People who run small server rooms and AV cabinets have 19-inch racks that overheat, because the equipment inside gets little fresh air. They need a 2U four-fan panel that screws to the front posts, draws in cool room air and blows it into the rack. It must be switched on and off, and its fan speed set, by hand from the front. A stopped fan must show from the front too. The rear is often out of reach once the rack is full, so the panel must come out forwards. One failed fan must be replaceable with a screwdriver, leaving the others in place.

It runs day and night indoors at 10 to 40 °C. Power comes from the customer's 12 V DC, 2 A adapter, with a 5.5 x 2.1 mm barrel plug, centre positive. Other adapters with this plug are common, so one of up to 24 V, or a reversed one, must do no damage.

The maker is an enclosure firm with its own metalworking, finishing and electronics assembly. Regional suppliers offer casting, moulding, extrusion, machining, welding, wire forming, plating and catalogue parts.

| Need | Target or limit |
|---|---|
| Yearly volume | 3,000 |
| Rack interface | EIA-310, 2U: panel 482.6 x 88.1 mm, holes 465.1 x 76.2 mm apart for M5 or M6, body under 450 mm wide |
| Depth behind the posts, without plug | 50 mm at most |
| Projection in front of the posts | 15 mm at most |
| Mass | 1.3 kg at most |
| Heat carried off | 600 W at 15 K air temperature rise |
| Running power | 10 W at most |
| Touch safety | An 8 mm rod cannot reach moving blades from front or rear |
| Push on the middle of the panel | 100 N, no lasting bend |
| Push on a control | 50 N, no damage |
| Exposed panel and housing metal to rack post | 0.1 Ω at most |

# The design

**What the rack and the heat ask for**

600 W at 15 K needs 600 / (1.2 x 1005 x 15) = 0.033 m³/s of air. The rack fixes the outline and the hole pattern. The 50 mm behind the posts decides the fan's thickness, and the 1.3 kg limits the metal. The main loads are the 100 N push on the panel and the 50 N push on a control.

**Decisions**

1. **Fans of 80 x 80 x 25 mm.** A 92 mm fan is taller than the 88.1 mm panel. A 60 mm fan has only 56% of the frame area. The chosen fan gives 42.7 CFM free, so four give 0.081 m³/s, and the duty needs 41% of that. They draw 4 x 1.8 = 7.2 W. A 38 mm thick fan would bring the depth behind the posts to 53 mm, over the limit.

2. **Two fans each side, controls in the middle.** The fan centres lie at ±96 and ±177.5 mm, which leaves 112 mm between the inner frames for a 104 mm board. With the controls at one end, four 2.4 mm leads along one wall would pile up to 9.6 mm beside the nearest fan, and only 8.8 mm is free in front of the frames. In this layout no more than two leads share a run.

3. **Fans on the floor of a tray, not on the panel's back.** Fans against the panel would save depth, but their frames would cover about a quarter of the slotted field. On the tray's floor they leave an 8.8 mm plenum, so every slot feeds them. The depth is 1 mm floor + 25 mm fan + 8.8 mm plenum + 5.2 mm guard = 40 mm.

4. **Half-open slots in front, wire guards behind.** The slots are 4.5 mm wide at 9 mm pitch, with about 125 cm² open. At the required flow the air passes at 2.65 m/s, a dynamic pressure of 0.6 x 2.65² = 4.2 Pa, against the fan's 42 Pa at shut-off. Behind, 1.5 mm rings at 7 mm pitch leave 5.5 mm gaps and cover 21% of the pitch. A punched grille like the front would cover half.

5. **Faceplate: an extruded 6061-T6 channel.** The face is 2.3 mm thick, with legs of 1.8 x 10 mm. The legs lap the tray, so its six screws enter from the edges and none shows in front. A folded plate would have rounder edges and one thickness throughout. The legs stop at ±221.5 mm, so the ears lie flat on the posts. Between the end case screws (x = ±195) and the rack screws the legs end, and the face goes on alone. Counting only the bars between the slots, 50 N x 37.6 mm / 42 mm³ = 45 MPa, far below the yield of about 240 MPa. Across the panel the face spans 84.5 mm between the legs. Counting only 24 mm of metal beside the button's hole, 100 N x 84.5 mm / 4 / 21.2 mm³ = 100 MPa.

6. **Tray: 1 mm DC01 steel, folded.** Its two long walls, 34.8 mm high, carry the push between the end case screws. Counting only the 29.1 mm of wall below the middle screw holes, 50 N x 195 mm / 282 mm³ = 35 MPa. Sheet of 1.5 mm would add about 0.2 kg and use up the mass allowance. Since 1 mm holds only two turns of M3, the case screws run in tapped collars 1.6 mm deep. These leave 80.6 mm between them, so an 80 mm fan still passes.

7. **Controls on one board, on seven 12 mm standoffs.** That height equals the upright power socket's, so the socket's nose ends flush with the tray's rear. Its window has 0.25 mm of play a side and takes a sideways pull on the plug. Standoffs surround the socket, the latching switch and the potentiometer, so pushes pass into the tray.

8. **A loose button and a fixed knob.** The button slides in a cup behind the face, and its own spring holds it out against the face. It is not fixed to the switch, so it always returns to the same height. The knob is clamped on the potentiometer's D shaft by a set screw behind the face. It stands 10 mm proud, or 12.3 mm in front of the posts.

9. **Lights through the air slots.** The board has a light for each fan, kept lit by the pulses that the fan returns as it turns. One clear moulding carries the light to the slanted slots and also forms the button's cup, so the face needs no extra openings.

10. **The circuit.** Its lights and other small parts are not drawn. It sends the fans a 25 kHz speed signal. A diode blocks a reversed plug. Above about 14.5 V (an estimate, to be tested) it keeps the fans off, since 19 and 24 V adapters fit the same socket.

11. **Leads kept off the blades.** A moulded clip on each fan makes a fence 3.1 mm from the tray wall. It presses into the fan's free front holes, and the face stops it from coming out.

**Making 3,000 a year**

- Faceplate: extrude, saw, mill slots and ears, drill and countersink the legs, brush, anodise black. The slots' inside corners take the cutter's 1 mm radius. The countersinks and the outer 15 mm of the ears' backs stay bare for earthing.
- Tray: turret-punch flat, fold, rivet the corners, powder coat. It needs one bend radius and corner reliefs. Threads and standoff tops are masked.
- Knob and button: turn from aluminium bar, anodise black. Both are round with plain bores.
- Light guide (clear PC, V-0) and clips (ABS, V-0): injection mould, with 0.6° of draft.
- Button spring: coil from 0.8 mm stainless wire.
- Board: two-layer FR4, 1.6 mm, with plated ground pads at its screws.
- Bought: fans, guards, screws, rivets, standoffs, socket, switch, potentiometer, headers; for the box, an extension lead and a cable tie, which are not drawn.

**Assembly, from the front unless stated**

1. Press the standoffs into the tray from the rear, set eight corner rivets from the ends, then mask and coat.
2. Lower in the fans. Put the guards on from the rear, with four screws each.
3. Solder the headers, switch and potentiometer to the board. Fix the knob.
4. Screw the board down. Push the socket through its window from the rear and solder it from the front, so that the window sets its position.
5. Press in the clips, lay the leads behind them and plug them in.
6. Tape the light guide to the face, with spring and button inside.
7. Lower the face over the knob and drive the six case screws from the edges.
8. Pack the panel with the extension lead, the cable tie and a sheet that shows how to fit them.

**Check against the brief**

| Target | Verdict |
|---|---|
| 3,000 a year | Met by the processes chosen: 3,000 / 52 = 58 a week, a small batch for each |
| Rack interface | Met: standard outline and holes; body 443 mm wide |
| 50 mm behind posts | Met: 40 mm |
| 15 mm in front | Met: 12.3 mm |
| 1.3 kg | Met: 1.1 kg |
| 600 W at 15 K | To be tested; needs 41% of free flow |
| 10 W | Met: about 7.5 W |
| 8 mm rod | Met: 4.5 mm slots, 5.5 mm between the guard's rings; only the fan's fixed motor base lies behind the innermost ring |
| 100 N on the middle | Met by calculation: at most 100 MPa in the face, which yields at about 240 MPa, and 35 MPa in the tray, which yields at 140 MPa or more |
| 50 N on a control | To be tested; the switch takes the button's whole push |
| 0.1 Ω to the post | To be tested; depends on clean masking |
| Wrong or reversed adapter | To be tested |
| On/off, speed and stopped-fan light | Provided in front; low-speed running and lights to be tested |
| Fan change | Met: four rack, six case and four fan screws; the other fans stay in place |
| Removal forwards | Met: the plug is in the rear and the adapter's own lead may have no slack, so each panel comes with a 1 m extension lead, 5.5 x 2.1 mm plug to socket, for 24 V and 2 A. Before the panel goes in, the lead's far end is tied inside the rack, at most 0.3 m from the panel's socket. That leaves 0.7 m of slack to draw the panel out and unplug it in front |
| Day and night at 10 to 40 °C | To be tested |

**Trade-offs accepted**

- The longest bars of the face are springy: about 150 mm long, 4.5 x 2.3 mm in section. A 20 N fingertip on one gives 20 x 150 / 8 / 3.97 = 94 MPa and at least 1 mm of bend. The 100 N push is for the solid middle only.
- The clips' pegs lose grip each time a fan is changed. The face still holds them in.
- The circuit does not provide for a steady supply above 24 V, the socket's rating.

design.py (build123d, millimetres) builds the pieces and their assembly, and ends with product, the parts list, where each made piece names the folder of its shop programs. Its other words: bodies: what moves as one, the first standing still; joins: how the copies of a body hold; joints: a tree, each at 0 in the pose drawn; holds_by: the pair that keeps a setting, or hand, or load; stops: copies that meet at the end of a range; followers: pushed along until they touch; springs: their two ends; cables: drawn only; order: each copy with the way it comes from, and how far; show: about six seconds of the product at work; stands: false if it is held, hung or bolted down; mounted: what a wall, door or bench holds; set: formed after fitting; yearly: how many are made in a year; spec: the ratings, loads, sizes and flows of such a product; tools: tool points with their payload.

FILE: design.py
import math

from build123d import *


# Faceplate: EIA-310 panel, 19 inch, 2U
PANEL_L, PANEL_W = 482.6, 88.1
RACK_PITCH, RACK_SLOT = (465.1, 76.2), (10.5, 6.8)
FACE_T, CORNER_R, PROFILE_R = 2.3, 1, 0.4
LEG_T, LEG_H, LEG_L = 1.8, 10, 443
VENT_W, VENT_PITCH = 4.5, 9
VENT_R = 1  # the cutter's radius in the corners
VENT_ROWS, SLANT_ROWS, SLANT = 9, 6, 45
VENT_INNER, VENT_SPLIT, VENT_OUTER = 58, 96, 219  # along the centre line: slanted slots, then lengthwise ones
VENT_Y = ((VENT_ROWS - 1) * VENT_PITCH + VENT_W) / 2
GROOVES, GROOVE_W, GROOVE_DEEP = 3, 2.3, 0.5
CASE_SCREW_X, CASE_SCREW_DROP = (-195, 0, 195), 6.5  # below the front
M3, M3_PITCH, M3_CLEAR, M3_SINK, M3_HEAD = 3, 0.5, 3.4, 6.3, 5.5  # ISO 15065 countersink for an ISO 7046 head
DIAL_R, DIAL_ARC = 9.5, (20, 40)  # the knob's scale: a stroke on each side, its start and its angle
BOND_L = 15  # earth: the countersinks and so much of each ear's back stay bare

# Tray
SHEET, BEND_R = 1, 0.8  # gauge
TRAY_L, TRAY_H, END_H, TRAY_PLAY = 442, 34.8, 34.4, 0.35  # the face seats on the long walls and clears the end walls
TRAY_W = PANEL_W - 2 * (LEG_T + TRAY_PLAY)
END_W = TRAY_W - SHEET  # the end walls cover the corner tabs
TAB_W, TAB_PLAY, TAB_HOLE = 10.5, 0.3, 3.3
TABS_L = TRAY_L - 2 * (SHEET + TAB_PLAY)  # over the corner tabs
RIVET_GRIP = 2 * SHEET + TAB_PLAY
RELIEF = 2.5  # corner reliefs reach past the bends
COLLAR_H = 0.6  # tapped collars: three turns of thread, and a fan passes between them
RIVET_Y, RIVET_Z = 37.3, (10, 25)
RIVET_D, RIVET_HOLE, RIVET_HEAD, RIVET_CONE = 3, 3.1, 5.2, 120
PEG_X, PEG_D, PEG_H = (-205, 205), 3.6, 0.6  # dimples below the lower leg
PEG_Z = TRAY_H - LEG_H - PEG_D / 2

# Fans: 80 mm standard, holes on a 71.5 square
FAN_X = (-177.5, -96, 96, 177.5)
FAN_S, FAN_T, FAN_PITCH, FAN_HOLE, FAN_FLANGE = 80, 25, 71.5, 4.3, 4
FAN_BORE, FAN_HUB, FAN_BLADES, FAN_STRUT = 76.4, 38, 7, 3
FAN_OPENING, FAN_SCREW_D, FAN_SCREW_HEAD, FAN_SCREW_HOLE = 76, 4.8, 6.6, 5.4
LEAD_D, LEAD_NOTCH = 2.4, (-22, -38.5)  # each lead is ordered to the length of its run
CLIP_Y, CLIP_L, CLIP_H, CLIP_T = -37.8, 78, 7.5, 1.3  # a fence on each fan keeps the leads between itself and the wall
CLIP_FOOT, CLIP_PEG, CLIP_GRIP = (7.5, 4.5), 3.15, 2  # square pegs, whose corners crush in the fan's free holes
CLIP_RIB = 5.5  # a rib over each peg reaches under a bar of the face, which keeps the peg in its hole
GUARD_H, GUARD_WIRE, GUARD_RINGS, GUARD_EYE = 5.2, 1.5, (8, 15, 22, 29, 36), 3.35

# Controls
BUTTON_Y, BUTTON_D, BUTTON_HOLE, BUTTON_PROUD = 7, 15, 16, 1
KNOB_Y, KNOB_D, KNOB_HOLE, KNOB_PROUD = -16.5, 13, 14.5, 10
RIM = 0.6  # chamfer on both
MARK_W, MARK_DEEP, MARK_R = 1, 0.3, (3.5, 5.2)
KNOB_SET = 80  # the mark, anticlockwise from the middle of its travel
BARREL_D, BARREL_L, BUTTON_GAP = 18, 11, 0.5  # the button behind the face, and its play over the switch's stem
SPRING_D, SPRING_WIRE, SPRING_L, SPRING_FREE, SPRING_SEAT = 15.6, 0.8, 9, 11.5, 16  # holds the button against the face
KNOB_BORE, KNOB_GRIP, SET_SCREW_Z, SET_SCREW_L = 6.1, 9, 3.8, 4  # the set screw bears on the shaft's flat
JACK_Y, JACK_BODY, JACK_OFFSET = 26, (9, 11), 0.5  # barrel socket 5.5 x 2.1
JACK_WINDOW = (JACK_BODY[0] + 0.5, JACK_BODY[1] + 0.5)  # takes a sideways pull on the plug

# Light guide: taped to the face's back, it carries the button and four light pipes
GUIDE_T, GUIDE_PAD, GUIDE_SPINE, GUIDE_BAR = 2, (50, 26), 5, 2
GUIDE_PINS, GUIDE_HOLE, GUIDE_DEEP = [(-20, BUTTON_Y), (20, BUTTON_Y)], 4, 1.2  # blind holes in the face locate it
CUP_BORE, CUP_HOLE, CUP_FLOOR = BARREL_D + 0.2, 13.6, 1.5
PIPE, PIPE_GAP, LED_X, LIGHT_X, LIGHT_SLOTS = 3, 2, 48, VENT_INNER + 2.5, (3, 4)  # from each LED to the inner end of a slanted slot
DRAFT = 0.6  # degrees, on the mouldings

# Control board on its standoffs
STANDOFFS = [(side * x, y) for x, y in ((11, 33.5), (32, 26), (15, -4.5)) for side in (-1, 1)]
STANDOFFS += [(0, -30)]  # beyond the potentiometer
STANDOFF_D, STANDOFF_HOLE = 5.39, 5.41  # self-clinching, M3 in the wide barrel
STANDOFF_L, STANDOFF_THREAD = 12, 5
BOARD_L, BOARD_W, BOARD_Y, BOARD_T, BOARD_R, BOARD_HOLE = 104, 72, 2, 1.6, 2, 3.2
HEADERS = [(-20, -12.5), (-20, -24), (20, -24), (20, -12.5)]  # one for each fan
HEADER_BACK, HEADER_BASE, HEADER_AXIS, PLUG_L = 1.5, 3, 2.9, 12.5  # four-wire fan plug, 2.54 mm pitch, lying flat
KEY_X, KEY_W, KEY_T, KEY_RIB = -1.27, 5, 0.7, 0.8  # four-wire fan standard (as Molex 47053): the key spans pins 1 to 3, between the plug's ribs
POT_H, POT_SHAFT, POT_TOP, POT_TURN, POT_FLAT = 10, 6, 25, 300, (1.5, 7)  # 9 mm potentiometer with a D shaft
SWITCH_W, SWITCH_H, SWITCH_TOP, STEM, STROKE = 8.5, 8.2, 12.5, 3.3, 2.5  # self-locking switch
# Leads of the soldered units, about each unit's origin, and their holes
HEADER_PINS, HEADER_DRILL = [((k - 1.5) * 2.54, 0) for k in range(4)], 1
POT_PINS, POT_DRILL = [(x, -7.5) for x in (-2.5, 0, 2.5)], 1.1
POT_LUGS, POT_SLOT = [(-4.8, 0), (4.8, 0)], (1.3, 2.2)
SWITCH_PINS, SWITCH_DRILL = [(x, y) for y in (-2.5, 2.5) for x in (-2.5, 0, 2.5)], 0.9
JACK_TABS, JACK_SLOT = [(0, 0, 0), (0, 4.5, 0), (-4, 1.5, 90)], (3, 1)  # x, y, angle

# Heights above the tray's back
BACK = GUARD_H
FAN_TOP = SHEET + FAN_T
FAN_SCREW_SEAT = FAN_SCREW_HEAD / 2 - GUARD_EYE + GUARD_WIRE / 2 * (1 + math.sqrt(2))  # below it: the cone lies in the guard's eye
FRONT_Z = TRAY_H + FACE_T
BOARD_TOP = STANDOFF_L + BOARD_T
CASE_SCREW_Z = FRONT_Z - CASE_SCREW_DROP
KNOB_Z = BOARD_TOP + POT_TOP - KNOB_GRIP
KNOB_L = FRONT_Z + KNOB_PROUD - KNOB_Z
BUTTON_Z = TRAY_H - BARREL_L
BUTTON_L = FRONT_Z + BUTTON_PROUD - BUTTON_Z
BUTTON_RECESS = BOARD_TOP + SWITCH_TOP + BUTTON_GAP - BUTTON_Z  # its floor pushes the stem
BUTTON_STROKE = BUTTON_GAP + STROKE
SPRING_Z = BUTTON_Z + BUTTON_RECESS - SPRING_L

FRONT, REAR = [0, 0, 1], [0, 0, -1]
UP = (Align.CENTER, Align.CENTER, Align.MIN)
DOWN = (Align.CENTER, Align.CENTER, Align.MAX)
FAN_CORNERS = [(x * FAN_PITCH / 2, y * FAN_PITCH / 2) for x in (-1, 1) for y in (-1, 1)]


def slant_x(y, inward=0):
    """x at y of the slanted line on which the lengthwise slots end, moved square to itself toward the middle."""
    return VENT_SPLIT + y / math.tan(math.radians(SLANT)) - inward / math.sin(math.radians(SLANT))


def light_rows():
    """y of the light pipes, each in the middle of its slanted slot."""
    return [(LIGHT_X - slant_x(0, k * VENT_PITCH - VENT_W / 2)) * math.tan(math.radians(SLANT)) for k in LIGHT_SLOTS]


def slant_band(inward, width):
    return [(slant_x(y, d), y) for y, d in ((-VENT_Y, inward + width), (-VENT_Y, inward), (VENT_Y, inward), (VENT_Y, inward + width))]


def vent_sketch():
    """The right half's slots, with sharp corners."""
    with BuildSketch() as vents:
        for k in range(SLANT_ROWS):
            Polygon(*slant_band((k + 1) * VENT_PITCH - VENT_W, VENT_W), align=None)
        with Locations((VENT_INNER, 0)):
            Rectangle(PANEL_L, PANEL_W, align=(Align.MIN, Align.CENTER), mode=Mode.INTERSECT)
        for k in range(VENT_ROWS):
            low = k * VENT_PITCH - VENT_Y
            high = low + VENT_W
            Polygon((slant_x(low), low), (VENT_OUTER, low), (VENT_OUTER, high), (slant_x(high), high), align=None)
    return vents.sketch


def groove_sketch():
    """The right half's grooves, which run on from the inner edges of the long slanted slots."""
    with BuildSketch() as grooves:
        for k in range(GROOVES):
            Polygon(*slant_band((k + 1) * VENT_PITCH - GROOVE_W, GROOVE_W), align=None)
        Rectangle(2 * (VENT_INNER + VENT_PITCH), PANEL_W, mode=Mode.INTERSECT)
    return grooves.sketch


def channel_outline():
    """The extruded section as (y, z); the face's back is z = 0."""
    outer, inner = PANEL_W / 2, PANEL_W / 2 - LEG_T
    half = [(inner, 0), (inner, -LEG_H), (outer, -LEG_H), (outer, FACE_T)]
    return half + [(-y, z) for y, z in reversed(half)]


def make_faceplate():
    with BuildPart() as plate:
        with BuildSketch(Plane.YZ) as section:
            Polygon(*channel_outline(), align=None)
            fillet(section.vertices(), PROFILE_R)
        extrude(amount=PANEL_L / 2, both=True)
        with BuildSketch():
            RectangleRounded(PANEL_L, PANEL_W, CORNER_R)
        extrude(amount=LEG_H, both=True, mode=Mode.INTERSECT)
        with BuildSketch():  # the legs stop short of the ears
            Rectangle(PANEL_L, PANEL_W)
            Rectangle(LEG_L, PANEL_W, mode=Mode.SUBTRACT)
        extrude(amount=-LEG_H, mode=Mode.SUBTRACT)
        for sketch, depth in ((vent_sketch(), FACE_T), (groove_sketch(), GROOVE_DEEP)):
            with BuildSketch(Plane.XY.offset(FACE_T)) as cuts:
                add(sketch)
                fillet(cuts.vertices(), VENT_R)
                mirror(about=Plane.YZ)
            extrude(amount=-depth, mode=Mode.SUBTRACT)
        with BuildSketch():
            with GridLocations(*RACK_PITCH, 2, 2):
                SlotOverall(*RACK_SLOT)
            with Locations((0, BUTTON_Y)):
                Circle(BUTTON_HOLE / 2)
            with Locations((0, KNOB_Y)):
                Circle(KNOB_HOLE / 2)
        extrude(amount=FACE_T, mode=Mode.SUBTRACT)
        with BuildSketch(Plane.XY.offset(FACE_T)):
            SlotArc(Edge.make_circle(DIAL_R, Plane((0, KNOB_Y)), DIAL_ARC[0], sum(DIAL_ARC)), MARK_W)
            mirror(about=Plane.YZ)
        extrude(amount=-MARK_DEEP, mode=Mode.SUBTRACT)
        with Locations(*GUIDE_PINS):
            Cylinder(GUIDE_HOLE / 2, GUIDE_DEEP, align=UP, mode=Mode.SUBTRACT)
        with Locations(*case_screw_places(PANEL_W / 2, FACE_T - CASE_SCREW_DROP)):
            CounterSinkHole(M3_CLEAR / 2, M3_SINK / 2, LEG_T + 1, 90)
    return plate.part


def case_screw_places(y, z):
    return [Location((x, side * y, z), (-90 * side, 0, 0)) for side in (-1, 1) for x in CASE_SCREW_X]


def rivet_places():
    return [Location((end * TRAY_L / 2, side * RIVET_Y, z), (0, 90 * end, 0)) for end in (-1, 1) for side in (-1, 1) for z in RIVET_Z]


def header_places():
    return [Location((x, y), -math.copysign(90, x)) for x, y in HEADERS]  # each faces its fan


def jack_tab_places():
    return [Location((x, y), angle) for x, y, angle in JACK_TABS]


def folded(plane, width, height):
    """A sheet folded to a U, open toward the plane's +y."""
    with BuildSketch(plane) as section:
        for inset in (0, SHEET):
            with Locations((0, inset)):
                RectangleRounded(width - 2 * inset, 2 * height, BEND_R + SHEET - inset, align=(Align.CENTER, Align.MIN), mode=Mode.SUBTRACT if inset else Mode.ADD)
        Rectangle(width, height, align=(Align.CENTER, Align.MIN), mode=Mode.INTERSECT)
    return section.sketch


def make_tray():
    with BuildPart() as tray:
        extrude(folded(Plane.XZ, TRAY_L, END_H), END_W / 2, both=True)  # floor and end walls
        Box(2 * TRAY_L, END_W, RELIEF, align=UP, mode=Mode.SUBTRACT)
        extrude(folded(Plane.XZ, TRAY_L, RELIEF), TRAY_W / 2 - RELIEF, both=True)  # necks between the corner reliefs
        extrude(folded(Plane.YZ, TRAY_W, TRAY_H), TABS_L / 2 - RELIEF, both=True)  # long walls
        with BuildSketch(Plane.XY.offset(RELIEF)):  # corner tabs
            RectangleRounded(TABS_L, TRAY_W, BEND_R + SHEET)
            RectangleRounded(TABS_L - 2 * SHEET, TRAY_W - 2 * SHEET, BEND_R, mode=Mode.SUBTRACT)
            Rectangle(TRAY_L, TRAY_W - 2 * TAB_W, mode=Mode.SUBTRACT)
        extrude(amount=TRAY_H - RELIEF)
        with BuildSketch():
            with Locations(*[(x, 0) for x in FAN_X]):
                Circle(FAN_OPENING / 2)
                with Locations(*FAN_CORNERS):
                    Circle(FAN_SCREW_HOLE / 2)
            with Locations(*STANDOFFS):
                Circle(STANDOFF_HOLE / 2)
            with Locations((0, JACK_Y + JACK_OFFSET)):
                Rectangle(*JACK_WINDOW)
        extrude(amount=SHEET, mode=Mode.SUBTRACT)
        with Locations(*case_screw_places(TRAY_W / 2, CASE_SCREW_Z)):
            Cylinder((M3 + SHEET) / 2, SHEET + COLLAR_H, align=DOWN)
            Hole(M3 / 2, SHEET + COLLAR_H)
        with Locations(*[Location((x, -TRAY_W / 2, PEG_Z), (90, 0, 0)) for x in PEG_X]):
            Cone(PEG_D / 2, PEG_D / 2 - PEG_H, PEG_H, align=UP)
            with Locations((0, 0, -SHEET)):
                Cone(PEG_D / 2, PEG_D / 2 - PEG_H, PEG_H, align=UP, mode=Mode.SUBTRACT)
        with Locations(*rivet_places()):
            CounterSinkHole(RIVET_HOLE / 2, RIVET_HEAD / 2, RIVET_GRIP, RIVET_CONE)
            with Locations((0, 0, -RIVET_GRIP)):
                Cylinder(TAB_HOLE / 2, SHEET, align=UP, mode=Mode.SUBTRACT)
    return tray.part


def make_knob():
    with BuildPart() as knob:
        Cylinder(KNOB_D / 2, KNOB_L, align=UP)
        chamfer(knob.edges().sort_by(Axis.Z)[-1], RIM)
        Cylinder(KNOB_BORE / 2, KNOB_GRIP, align=UP, mode=Mode.SUBTRACT)
        with Locations(Location((0, 0, SET_SCREW_Z), (90, 0, 0))):
            Cylinder(M3 / 2, KNOB_D / 2, align=UP, mode=Mode.SUBTRACT)
        with BuildSketch(Plane.XY.offset(KNOB_L)):  # index mark
            with Locations((0, sum(MARK_R) / 2)):
                SlotCenterToCenter(MARK_R[1] - MARK_R[0], MARK_W, rotation=90)
        extrude(amount=-MARK_DEEP, mode=Mode.SUBTRACT)
    return knob.part


def make_button():
    with BuildPart() as button:
        Cylinder(BARREL_D / 2, BARREL_L, align=UP)
        chamfer(button.edges().sort_by(Axis.Z)[0], 0.2)
        Cylinder(BUTTON_D / 2, BUTTON_L, align=UP)
        chamfer(button.edges().sort_by(Axis.Z)[-1], RIM)
        Cylinder(SPRING_SEAT / 2, BUTTON_RECESS, align=UP, mode=Mode.SUBTRACT)
    return button.part


def make_spring():
    with BuildPart() as spring:
        Cylinder(SPRING_D / 2, SPRING_L, align=UP)
        Cylinder(SPRING_D / 2 - SPRING_WIRE, SPRING_L, align=UP, mode=Mode.SUBTRACT)
    return spring.part


def make_light_guide():
    """It hangs under z = 0, the face's back. Each pipe turns its light twice, at faces of 45 degrees."""
    rows, half, land, bar_x = light_rows(), PIPE / 2, 0.5, (LED_X + LIGHT_X) / 2
    lean, bore, seat = math.tan(math.radians(DRAFT)), CUP_BORE / 2, SPRING_SEAT / 2
    step, floor = -BARREL_L - BUTTON_STROKE - 0.3, SPRING_Z - TRAY_H  # the switch bottoms before the button meets the step
    with BuildPart() as guide:
        with BuildSketch(*[Plane.XZ.offset(-y) for y in rows]):
            Polygon((LED_X - half, -PIPE), (LIGHT_X - half, -PIPE), (LIGHT_X + half - land, -land), (LIGHT_X + half - land, 0), (LED_X + half, 0), align=None)
        extrude(amount=half, both=True)
        with BuildSketch(Plane.XY.offset(-PIPE)):
            with Locations(*[(LED_X, y) for y in rows]):
                Rectangle(PIPE, PIPE)
        extrude(amount=BOARD_TOP + PIPE_GAP + PIPE - TRAY_H, taper=DRAFT)
        mirror(about=Plane.YZ)
        with BuildSketch():  # the taped pad, and a spine with two bars that hold the pipes
            with Locations((0, BUTTON_Y)):
                RectangleRounded(*GUIDE_PAD, 3)
            with Locations((0, sum(rows) / 2)):
                Rectangle(2 * bar_x, GUIDE_SPINE)
                with GridLocations(2 * bar_x, 0, 2, 1):
                    Rectangle(GUIDE_BAR, rows[1] - rows[0])
            with Locations((0, BUTTON_Y)):
                Circle(bore + GUIDE_T / 2, mode=Mode.SUBTRACT)
        extrude(amount=-GUIDE_T)
        with BuildSketch(Plane.XZ.offset(-BUTTON_Y)):  # the button's cup
            Polygon((bore - lean * step, 0), (bore, step), (seat + lean * (step - floor), step), (seat, floor), (CUP_HOLE / 2, floor), (CUP_HOLE / 2, floor - CUP_FLOOR),
                    (seat + CUP_FLOOR, floor - CUP_FLOOR), (bore + GUIDE_T, step), (bore + GUIDE_T - lean * step, 0), align=None)
        revolve(axis=Axis((0, BUTTON_Y, 0), FRONT))
        with Locations(*GUIDE_PINS):
            Cylinder(GUIDE_HOLE / 2 - 0.05, GUIDE_DEEP - 0.2, align=UP)
    return guide.part


def make_clip():
    """About the fan's axis; z = 0 is the top of its frame."""
    holes = [(x, y) for x, y in FAN_CORNERS if y < 0]
    with BuildPart() as clip:
        with BuildSketch():
            with Locations((0, CLIP_Y + CLIP_T / 2)):
                RectangleRounded(CLIP_L, CLIP_T, 0.4)
        extrude(amount=CLIP_H, taper=DRAFT)
        with BuildSketch():  # ribs
            with Locations(*[(x, CLIP_Y + (CLIP_T + CLIP_RIB) / 2) for x, y in holes]):
                RectangleRounded(CLIP_T, CLIP_RIB, 0.4)
        extrude(amount=CLIP_H, taper=DRAFT)
        with BuildSketch():
            with Locations(*holes):
                RectangleRounded(*CLIP_FOOT, 0.4)
        extrude(amount=CLIP_T)
        with BuildSketch():
            with Locations(*holes):
                Rectangle(CLIP_PEG, CLIP_PEG)
        extrude(amount=-CLIP_GRIP)
        extrude(clip.faces().group_by(Axis.Z)[0], FAN_FLANGE - CLIP_GRIP, taper=10)  # lead-in
    return clip.part


def make_board():
    with BuildPart() as board:
        with BuildSketch():
            with Locations((0, BOARD_Y)):
                RectangleRounded(BOARD_L, BOARD_W, BOARD_R)
            for places, pins, d in (([(0, 0)], STANDOFFS, BOARD_HOLE), (header_places(), HEADER_PINS, HEADER_DRILL),
                                    ([(0, KNOB_Y)], POT_PINS, POT_DRILL), ([(0, BUTTON_Y)], SWITCH_PINS, SWITCH_DRILL)):
                with Locations(*places), Locations(*pins):
                    Circle(d / 2, mode=Mode.SUBTRACT)
            with Locations((0, KNOB_Y)), Locations(*POT_LUGS):
                SlotOverall(*POT_SLOT[::-1], rotation=90, mode=Mode.SUBTRACT)
            with Locations((0, JACK_Y)), Locations(*jack_tab_places()):
                SlotOverall(*JACK_SLOT, mode=Mode.SUBTRACT)
        extrude(amount=BOARD_T)
    return board.part


# Bought parts


def make_fan_frame():
    with BuildPart() as frame:
        with BuildSketch(Plane.XY, Plane.XY.offset(FAN_T - FAN_FLANGE)):
            RectangleRounded(FAN_S, FAN_S, 3.5)
            with Locations(*FAN_CORNERS):
                Circle(FAN_HOLE / 2, mode=Mode.SUBTRACT)
            with Locations(LEAD_NOTCH):
                Rectangle(5, 4, mode=Mode.SUBTRACT)
        extrude(amount=FAN_FLANGE)
        Cylinder(FAN_S / 2 - 0.2, FAN_T, align=UP)
        Cylinder(FAN_BORE / 2, FAN_T, align=UP, mode=Mode.SUBTRACT)
        with Locations(LEAD_NOTCH):  # the lead's way out of the duct
            Box(5, 20, FAN_STRUT, align=UP, mode=Mode.SUBTRACT)
        with BuildSketch():  # motor base on four tangent struts
            with PolarLocations(FAN_HUB / 2 - 2, 4, start_angle=40):
                Rectangle(FAN_STRUT, FAN_S / 2, align=(Align.CENTER, Align.MAX))
            Circle(FAN_BORE / 2 + 0.5, mode=Mode.INTERSECT)
            Circle(FAN_HUB / 2)
        extrude(amount=FAN_STRUT)
    return frame.part

def make_fan_rotor():
    low, high, tip = FAN_STRUT + 0.4, FAN_T - 0.5, FAN_BORE / 2 - 1
    with BuildPart() as blade:
        for r, lean in ((FAN_HUB / 2 - 3, 52), (tip + 2, 34)):
            c, s = math.cos(math.radians(lean)), math.sin(math.radians(lean))
            half = 0.42 * (high - low) / s
            with BuildSketch(Plane((r, 0, (low + high) / 2), (0, c, s), (1, 0, 0))):
                with BuildLine():
                    ThreePointArc((-half, 0), (0, half * 0.14 + 1), (half, 0))
                    ThreePointArc((half, 0), (0, half * 0.14), (-half, 0))
                make_face()
        loft()
        Cylinder(tip, high, align=UP, mode=Mode.INTERSECT)
    with BuildPart() as rotor:
        with Locations((0, 0, low)):
            Cylinder(FAN_HUB / 2, high - low, align=UP)
        fillet(rotor.edges().group_by(Axis.Z)[-1], 1.2)
        with PolarLocations(0, FAN_BLADES):
            add(blade.part)
    return rotor.part

def make_guard():
    """Two V wires with an eye at each end, welded over five rings; it hangs under z = 0."""
    r = GUARD_WIRE / 2
    eye, crown = FAN_PITCH / 2, r - GUARD_H
    arm = [(eye - GUARD_EYE * math.sqrt(0.5), -r), (eye - 4, -r), (eye - 8.5, crown)]
    with BuildPart() as guard:
        with BuildLine() as path:
            FilletPolyline(*[(-d, d, z) for d, z in arm], (0, 1.5, crown), *[(d, d, z) for d, z in reversed(arm)], radius=3)
        with BuildSketch(Plane(path.line @ 0, z_dir=path.line % 0)):
            Circle(r - 0.02)
        sweep()
        with Locations((-eye, eye, -r), (eye, eye, -r)):
            Torus(GUARD_EYE, r)
        mirror(about=Plane.XZ)
        with Locations((0, 0, crown + GUARD_WIRE - 0.3)):
            for ring in GUARD_RINGS:
                Torus(ring, r)
    return guard.part


def cross_recess(z, across, depth):
    with BuildPart() as recess:
        with Locations((0, 0, z)):
            Box(across, across / 4, depth, align=DOWN)
            Box(across / 4, across, depth, align=DOWN)
            Cone(across / 5, across / 2, depth, align=DOWN, mode=Mode.INTERSECT)
    return recess.part


def make_countersunk_screw(d, head, length, rim):
    """The cone's wide end is z = 0."""
    cone = (head - d) / 2
    with BuildPart() as screw:
        with BuildSketch(Plane.XZ):
            Polygon((0, rim), (0, rim - length), (d / 2 - 0.3, rim - length), (d / 2, rim - length + 0.3), (d / 2, -cone), (head / 2, 0), (head / 2, rim), align=None)
        revolve(axis=Axis.Z)
        add(cross_recess(rim, 0.58 * head, 0.3 * head), mode=Mode.SUBTRACT)
    return screw.part


def make_board_screw():
    """Its toothed washer is drawn plain and lies on z = 0."""
    washer = 0.5
    with BuildPart() as screw:
        Cylinder(2.8, washer + 2.4, align=UP)
        fillet(screw.edges().sort_by(Axis.Z)[-1], 1.2)
        Cylinder(3, washer, align=UP)
        Cylinder(M3 / 2, 6 - washer, align=DOWN)
        add(cross_recess(washer + 2.4, 3.2, 1.7), mode=Mode.SUBTRACT)
    return screw.part


def make_set_screw():
    with BuildPart() as screw:
        Cylinder(M3 / 2, SET_SCREW_L, align=DOWN)
        chamfer(screw.edges().sort_by(Axis.Z)[0], 0.5)
        with BuildSketch():
            RegularPolygon(0.75, 6, major_radius=False)
        extrude(amount=-1.5, mode=Mode.SUBTRACT)
    return screw.part


def make_rivet():
    """As set: the head flush at z = 0, the tail rolled over behind two sheets."""
    r, grip = RIVET_D / 2, RIVET_GRIP
    sink = (RIVET_HEAD - RIVET_D) / 2 / math.tan(math.radians(RIVET_CONE / 2))
    with BuildPart() as rivet:
        with BuildSketch(Plane.XZ):
            Polygon((1, 0), (1, -grip - 0.5), (2.2, -grip - 0.5), (2.2, -grip), (r, -grip), (r, -sink), (RIVET_HEAD / 2, 0), align=None)
        revolve(axis=Axis.Z)
    return rivet.part


def make_standoff():
    with BuildPart() as standoff:
        Cylinder(STANDOFF_D / 2, STANDOFF_L, align=UP)
        Cylinder(STANDOFF_HOLE / 2 + 0.04, SHEET, align=UP)  # really a 6.4 hexagon, which sinks in flush and drives the sheet into a groove
        chamfer(standoff.edges().sort_by(Axis.Z)[-1], 0.2)
        with Locations((0, 0, STANDOFF_L)):
            Hole(M3 / 2, STANDOFF_THREAD)
    return standoff.part


def make_jack_body():
    with BuildPart() as body:
        with Locations((0, JACK_OFFSET, 0)):
            Box(*JACK_BODY, STANDOFF_L, align=UP)
        Hole(3.2, 9.5)
    return body.part


def make_jack_contacts():
    with BuildPart() as metal:
        with Locations((0, 0, 1)):
            Cylinder(1, 8.5, align=UP)
        fillet(metal.edges().sort_by(Axis.Z)[0], 0.6)
        with Locations((0, 0, STANDOFF_L)), Locations(*jack_tab_places()):
            Box(2.4, 0.4, 3.5, align=UP)
    return metal.part


def make_pot_body():
    with BuildPart() as body:
        with BuildSketch():
            with Locations((0, -0.3)):
                RectangleRounded(9.5, 10.6, 0.8)
        extrude(amount=POT_H)
        with Locations((0, -5.55, POT_H / 2)):
            Box(8.5, 4.5, 1.6)
        with Locations((0, 0, -3.5)):
            with Locations(*POT_PINS):
                Box(0.9, 0.5, POT_H - 1.5, align=UP)
            with Locations(*POT_LUGS):
                Box(0.8, 1.8, POT_H + 3.5, align=UP)
        Cylinder(3.5, POT_H + 5, align=UP)
        with Locations((0, 0, POT_H + 5)):
            Hole(POT_SHAFT / 2 + 0.06, 7)
    return body.part


def make_pot_shaft():
    with BuildPart() as shaft:
        with Locations((0, 0, POT_TOP)):
            Cylinder(POT_SHAFT / 2, POT_TOP - POT_H + 1.8, align=DOWN)
        chamfer(shaft.edges().sort_by(Axis.Z)[-1], 0.5)
        with Locations((0, -POT_FLAT[0], POT_TOP)):
            Box(POT_SHAFT, POT_SHAFT, POT_FLAT[1], align=(Align.CENTER, Align.MAX, Align.MAX), mode=Mode.SUBTRACT)
    return shaft.part


def make_switch_body():
    with BuildPart() as body:
        Box(SWITCH_W, SWITCH_W, SWITCH_H, align=UP)
        with Locations((0, 0, SWITCH_H)):
            Box(STEM + 0.2, STEM + 0.2, 1, align=DOWN, mode=Mode.SUBTRACT)
        with Locations((0, 0, SWITCH_H - 0.7)):
            Box(STEM + 1.2, STEM + 1.2, STROKE + 1, align=DOWN, mode=Mode.SUBTRACT)
        with Locations(*SWITCH_PINS):
            Box(0.6, 0.3, 3.5, align=DOWN)
    return body.part


def make_switch_stem():
    with BuildPart() as stem:
        with Locations((0, 0, SWITCH_H - 0.7)):
            Box(STEM + 1, STEM + 1, 1, align=DOWN)
            Box(STEM, STEM, SWITCH_TOP - SWITCH_H + 0.7, align=UP)
    return stem.part


def make_header():
    """Angled: the plug comes on from +y, under the key; pin 1 is at -x."""
    ahead = (Align.CENTER, Align.MIN, Align.MIN)
    with BuildPart() as header:
        with Locations((0, HEADER_BACK, 0)):
            Box(10.2, HEADER_BASE, 2 * HEADER_AXIS, align=ahead)
        with Locations((KEY_X, HEADER_BACK, 2 * HEADER_AXIS - KEY_T)):  # key
            Box(KEY_W, 11, KEY_T, align=ahead)
        with Locations((0, -0.32, -3.2)), Locations(*HEADER_PINS):
            Box(0.64, 0.64, HEADER_AXIS + 3.2, align=ahead)
        with Locations((0, -0.32, HEADER_AXIS - 0.32)), Locations(*HEADER_PINS):
            Box(0.64, 12.3, 0.64, align=ahead)
    return header.part


def make_plug():
    """Its sockets lie nearer the ribbed face, so that turned over it strikes the key."""
    thick, face, play = 4.8, 2.15, 0.2
    with BuildPart() as plug:
        with Locations((0, thick / 2 - face)):
            Box(10.4, thick, PLUG_L, align=UP)
        with Locations((KEY_X, -face - KEY_T / 2)), GridLocations(KEY_W + play + KEY_RIB, 0, 2, 1):  # ribs
            Box(KEY_RIB, KEY_T, PLUG_L, align=UP)
        with Locations(*HEADER_PINS):
            Box(0.62, 0.62, 8, align=UP, mode=Mode.SUBTRACT)
    return plug.part


def at(x, y, z):
    return [x, y, BACK + z]


def fan_lead(k):
    """From the motor beside a strut, up through the frame's notches, behind the clips along the wall, and down into the plug."""
    x, y = FAN_X[k] + LEAD_NOTCH[0], (CLIP_Y + SHEET - TRAY_W / 2) / 2
    way, inner = -math.copysign(1, x), min(map(abs, FAN_X))
    along, floor, low = [way, 0, 0], SHEET + FAN_STRUT / 2, FAN_TOP + LEAD_D / 2
    points = [(at(FAN_X[k] - 6.5, -17.5, floor), [-1, -0.8, 0]), (at(x, y + 6, floor), [0, -1, 0]), (at(x, y, floor + 6), FRONT), (at(x, y, FAN_TOP - 3), FRONT), (at(x + 6 * way, y, low), along)]
    if abs(FAN_X[k]) > inner:  # the outer fan's lead lies on the inner one's
        points += [(at(-way * (inner + FAN_S / 2 + 6), y, low), along)]
        low += LEAD_D
        points += [(at(-way * (inner + FAN_S / 2 - 8), y, low), along)]
    points += [(at(-way * (inner - FAN_S / 2), y, low), along),
               (at(HEADERS[k][0] - way * (HEADER_BACK + HEADER_BASE + PLUG_L), HEADERS[k][1], BOARD_TOP + HEADER_AXIS), along)]
    return {"d": LEAD_D, "finish": "black plastic", "through": [["case", *p] for p in points]}


if __name__ == "__main__":
    frame, rotor, guard, rivet, standoff = make_fan_frame(), make_fan_rotor(), make_guard(), make_rivet(), make_standoff()
    header, plug, clip, board_screw = make_header(), make_plug(), make_clip(), make_board_screw()
    fan_screw = make_countersunk_screw(FAN_SCREW_D, FAN_SCREW_HEAD, 10, 0.5)
    rim = (M3_SINK - M3_HEAD) / 2
    case_screw = make_countersunk_screw(M3, M3_HEAD, 4, rim)
    turned = (0, 0, KNOB_SET)
    on_board, in_header = Location(at(0, 0, BOARD_TOP)), Location((0, HEADER_BACK + HEADER_BASE, HEADER_AXIS), (-90, 0, 0))
    in_knob = Location((0, -POT_FLAT[0] - SET_SCREW_L, SET_SCREW_Z), (90, 0, 0))
    assembly = Compound(children=[
        Location(at(0, 0, 0)) * make_tray(),  # Tray-1
        Location(at(0, 0, TRAY_H)) * make_faceplate(),  # Faceplate-1
        *[Location(at(0, 0, 0)) * place * rivet for place in rivet_places()],  # Rivet
        *[Location(at(0, 0, 0)) * place * case_screw for place in case_screw_places(PANEL_W / 2 - rim, CASE_SCREW_Z)],  # Case screw
        *[Location(at(x, 0, SHEET)) * frame for x in FAN_X],  # Fan frame
        *[Location(at(x, 0, SHEET)) * rotor for x in FAN_X],  # Fan rotor
        *[Location(at(x, 0, 0)) * guard for x in FAN_X],  # Finger guard
        *[Location(at(x + dx, dy, -FAN_SCREW_SEAT), (180, 0, 45)) * fan_screw for x in FAN_X for dx, dy in FAN_CORNERS],  # Fan screw
        *[Location(at(x, y, 0)) * standoff for x, y in STANDOFFS],  # Standoff
        Location(at(0, 0, STANDOFF_L)) * make_board(),  # Control board-1
        *[Location(at(x, y, BOARD_TOP)) * board_screw for x, y in STANDOFFS],  # Board screw
        Location(at(0, JACK_Y, 0)) * make_jack_body(),  # Power socket-1
        Location(at(0, JACK_Y, 0)) * make_jack_contacts(),  # Socket contacts-1
        *[on_board * place * header for place in header_places()],  # Fan header
        *[on_board * place * in_header * plug for place in header_places()],  # Fan plug
        *[Location(at(x, 0, FAN_TOP)) * clip for x in FAN_X],  # Cable clip
        Location(at(0, BUTTON_Y, BOARD_TOP)) * make_switch_body(),  # Switch body-1
        Location(at(0, BUTTON_Y, BOARD_TOP)) * make_switch_stem(),  # Switch stem-1
        Location(at(0, BUTTON_Y, BUTTON_Z)) * make_button(),  # Button-1
        Location(at(0, BUTTON_Y, SPRING_Z)) * make_spring(),  # Button spring-1
        Location(at(0, 0, TRAY_H)) * make_light_guide(),  # Light guide-1
        Location(at(0, KNOB_Y, BOARD_TOP)) * make_pot_body(),  # Potentiometer-1
        Location(at(0, KNOB_Y, BOARD_TOP), turned) * make_pot_shaft(),  # Potentiometer shaft-1
        Location(at(0, KNOB_Y, KNOB_Z), turned) * make_knob(),  # Knob-1
        Location(at(0, KNOB_Y, KNOB_Z), turned) * in_knob * make_set_screw(),  # Set screw-1
    ])

FAN = "axial fan 80 x 80 x 25, 12 V 1.8 W 42.7 CFM 42 Pa, 3000 rpm, four-wire lead"
POT = "PCB potentiometer 9 mm, 10k linear, M7 bush, D shaft 15"
SWITCH = "PCB latching push switch 8.5 x 8.5, self-locking"
JACK = "DC barrel socket 5.5 x 2.1, upright, for boards, 24 V 2.5 A"
FANS = range(1, len(FAN_X) + 1)


def thread(male, d, pitch, start, end):
    return [{"male": male, "d": d, "pitch": pitch, "from": [0, 0, start], "to": [0, 0, end]}]


def copies(name, first, last):
    return [f"{name}-{k}" for k in range(first, last + 1)]


def put(names, way, travel):
    return {"put": names, "from": way, "travel": travel}


def spin(turns):
    return {f"fan {k}": 360 * turns for k in FANS}


product = {
    "name": "2U rack fan panel with four 80 mm fans",
    "yearly": 3000,
    "pieces": {
        "Faceplate": {"folder": "faceplate", "material": "aluminium 6061-T6", "finish": "#3c3c3e anodised aluminium"},  # brushed before anodising
        "Tray": {"folder": "tray", "material": "steel DC01", "finish": "#2b2b2d paint"},
        "Knob": {"folder": "knob", "material": "aluminium 6061-T6", "finish": "#3c3c3e anodised aluminium"},
        "Button": {"folder": "button", "material": "aluminium 6061-T6", "finish": "#4a4a4c anodised aluminium"},
        "Button spring": {"folder": "button_spring", "material": "stainless steel 304", "finish": "stainless steel"},
        "Light guide": {"folder": "light_guide", "material": "PC V0", "finish": "clear"},
        "Cable clip": {"folder": "cable_clip", "material": "ABS V0", "finish": "black plastic"},
        "Control board": {"folder": "control_board", "material": "FR4", "finish": "black plastic"},  # black solder mask
        "Fan frame": {"bought": FAN, "material": "pbt, glass-filled", "finish": "black plastic", "grams": 45},
        "Fan rotor": {"bought": FAN, "material": "pbt, glass-filled", "finish": "black plastic", "grams": 35},
        "Finger guard": {"bought": "wire finger guard for 80 mm fan", "material": "steel", "finish": "black paint", "grams": 13},
        "Fan screw": {"bought": "countersunk thread-forming fan screw 4.8 x 10", "material": "steel", "finish": "blackened steel", "threads": thread(True, FAN_SCREW_D, -1.6, -1, -9.5)},
        "Case screw": {"bought": "countersunk cross-recess screw ISO 7046 M3 x 4, black nickel plated, with locking patch", "material": "steel", "finish": "blackened steel", "threads": thread(True, M3, M3_PITCH, -1.25, -3.6)},
        "Board screw": {"bought": "pan head screw ISO 7045 M3 x 6 with captive toothed washer", "material": "steel", "finish": "zinc steel", "threads": thread(True, M3, M3_PITCH, 0, -5.5)},
        "Set screw": {"bought": f"ISO4026 M3x{SET_SCREW_L}", "finish": "blackened steel"},
        "Rivet": {"bought": "countersunk tubular rivet 3 x 0.5, grips 2 to 2.5", "material": "steel", "finish": "#2b2b2d paint", "set": True},
        "Standoff": {"bought": "blind self-clinching standoff M3 x 12, barrel 5.4, zinc plated", "material": "steel", "finish": "#2b2b2d paint", "threads": thread(False, M3, M3_PITCH, STANDOFF_L, STANDOFF_L - STANDOFF_THREAD)},
        "Power socket": {"bought": JACK, "material": "pbt", "finish": "black plastic", "grams": 1.2},
        "Socket contacts": {"bought": JACK, "material": "brass, nickel-plated", "finish": "nickel", "grams": 0.28},
        "Fan header": {"bought": "keyed fan header 1 x 4, 2.54 mm pitch, right-angled", "material": "pa66", "finish": "black plastic", "grams": 0.5},
        "Fan plug": {"bought": "fan lead plug 1 x 4, 2.54 mm pitch", "material": "pa66", "finish": "black plastic", "grams": 0.6},
        "Switch body": {"bought": SWITCH, "material": "pa66", "finish": "black plastic", "grams": 1},
        "Switch stem": {"bought": SWITCH, "material": "pom", "finish": "white plastic", "grams": 0.13},
        "Potentiometer": {"bought": POT, "material": "zinc steel", "finish": "zinc steel", "grams": 3.4},
        "Potentiometer shaft": {"bought": POT, "material": "aluminium", "finish": "aluminium", "grams": 1.1},
    },
    "bodies": {
        "case": ["Tray-1"],
        "button": ["Button-1"],
        "stem": ["Switch stem-1"],
        "knob": ["Knob-1", "Set screw-1", "Potentiometer shaft-1"],
        **{f"rotor {k}": [f"Fan rotor-{k}"] for k in FANS},
    },
    "joins": [
        *[[name, "Tray-1", "press"] for name in copies("Standoff", 1, len(STANDOFFS))],  # clinched
        *[[name, "Tray-1", "stake"] for name in copies("Rivet", 1, 8)],
        *[[name, "Control board-1", "solder"] for name in ["Power socket-1", "Switch body-1", "Potentiometer-1", *copies("Fan header", 1, 4)]],
        *[[f"Fan plug-{k}", f"Fan header-{k}", "press"] for k in FANS],  # keyed plugs, held by their spring contacts and a friction ramp
        *[[f"Cable clip-{k}", f"Fan frame-{k}", "press"] for k in FANS],
        ["Light guide-1", "Faceplate-1", "glue"],  # acrylic transfer tape on pad and spine; the pipes stay dry
    ],
    "joints": [
        {"name": "power", "type": "slide", "on": "case", "moves": "button", "at": at(0, BUTTON_Y, BUTTON_Z), "axis": REAR, "range": [0, BUTTON_STROKE]},
        {"name": "switch", "type": "slide", "on": "case", "moves": "stem", "at": at(0, BUTTON_Y, BOARD_TOP + SWITCH_TOP), "axis": REAR, "range": [0, STROKE]},
        {"name": "speed", "type": "hinge", "on": "case", "moves": "knob", "at": at(0, KNOB_Y, KNOB_Z), "axis": REAR,
         "range": [KNOB_SET - POT_TURN / 2, KNOB_SET + POT_TURN / 2], "holds_by": ["Potentiometer shaft-1", "Potentiometer-1"]},
        *[{"name": f"fan {k}", "type": "hinge", "on": "case", "moves": f"rotor {k}", "at": at(x, 0, SHEET), "axis": FRONT} for k, x in zip(FANS, FAN_X)],
    ],
    "stops": [{"joint": "power", "at": 0, "between": ["Button-1", "Faceplate-1"]}],
    "followers": [{"joint": "switch", "between": ["Switch stem-1", "Button-1"], "toward": -1}],  # latched, it stays 1.5 in
    "springs": [{"copy": "Button spring-1", "from": ["case", at(0, BUTTON_Y, SPRING_Z)], "to": ["button", at(0, BUTTON_Y, SPRING_Z + SPRING_L)]}],
    "cables": [fan_lead(k - 1) for k in FANS],
    "order": [
        {"put": ["Tray-1"]},
        put(copies("Standoff", 1, len(STANDOFFS)), REAR, 15),
        put(copies("Rivet", 1, 4), [-1, 0, 0], 8),
        put(copies("Rivet", 5, 8), [1, 0, 0], 8),  # the tray is powder coated only now, with its standoffs and rivets
        *[put([f"Fan frame-{k}", f"Fan rotor-{k}"], FRONT, 40) for k in FANS],
        put(copies("Finger guard", 1, 4), REAR, 10),
        put(copies("Fan screw", 1, 16), REAR, 15),
        {"group": "controller", "steps": [
            {"put": ["Control board-1"]},
            put(copies("Fan header", 1, 4), FRONT, 10),
            put(["Switch body-1", "Switch stem-1"], FRONT, 10),
            put(["Potentiometer-1", "Potentiometer shaft-1"], FRONT, 10),
            put(["Knob-1"], FRONT, 12),
            put(["Set screw-1"], [math.sin(math.radians(KNOB_SET)), -math.cos(math.radians(KNOB_SET)), 0], 8)]},
        put(["@controller"], FRONT, 40),
        put(copies("Board screw", 1, len(STANDOFFS)), FRONT, 55),
        put(["Power socket-1", "Socket contacts-1"], REAR, 20),  # through its window, which lines it up; only then soldered, from the front
        put(copies("Cable clip", 1, 4), FRONT, 30),
        *[{"put": copies("Fan plug", k, k + 1), "path": [[way * 12, 0, 0], [0, 0, 40]]} for k, way in ((1, -1), (3, 1))],
        {"group": "face", "steps": [
            {"put": ["Light guide-1"]},
            put(["Button spring-1"], FRONT, 25),
            put(["Button-1"], FRONT, 20),
            put(["Faceplate-1"], FRONT, 25)]},
        put(["@face"], FRONT, 40),
        put(copies("Case screw", 1, 3), [0, -1, 0], 10),
        put(copies("Case screw", 4, 6), [0, 1, 0], 10),
    ],
    "show": [
        {"move": {"power": BUTTON_STROKE}, "seconds": 0.5},
        {"move": {"power": 0}, "light": True, "seconds": 0.3},
        {"move": spin(2), "seconds": 1.5, "steady": True},
        {"move": {"speed": KNOB_SET + POT_TURN / 2, **spin(6)}, "seconds": 1.7, "steady": True},
        {"move": spin(14), "seconds": 2, "steady": True},
    ],
    "stands": False,
    "mounted": ["Faceplate-1"],
    "spec": {
        "size": [PANEL_L, PANEL_W, BACK + FRONT_Z + KNOB_PROUD], "grams": 1100, "volts": 12, "watts": 7.5,
        "mates": [["Faceplate-1", "rack 19 2U"], ["Tray-1", "fan 80 seat"]],
        "swap": {"pull": FRONT, "grip": "Faceplate-1", "tools": True},
        "air": {"in": FRONT, "watts": 600, "rise": 15},  # the rack's heat that the air carries off
    },
}
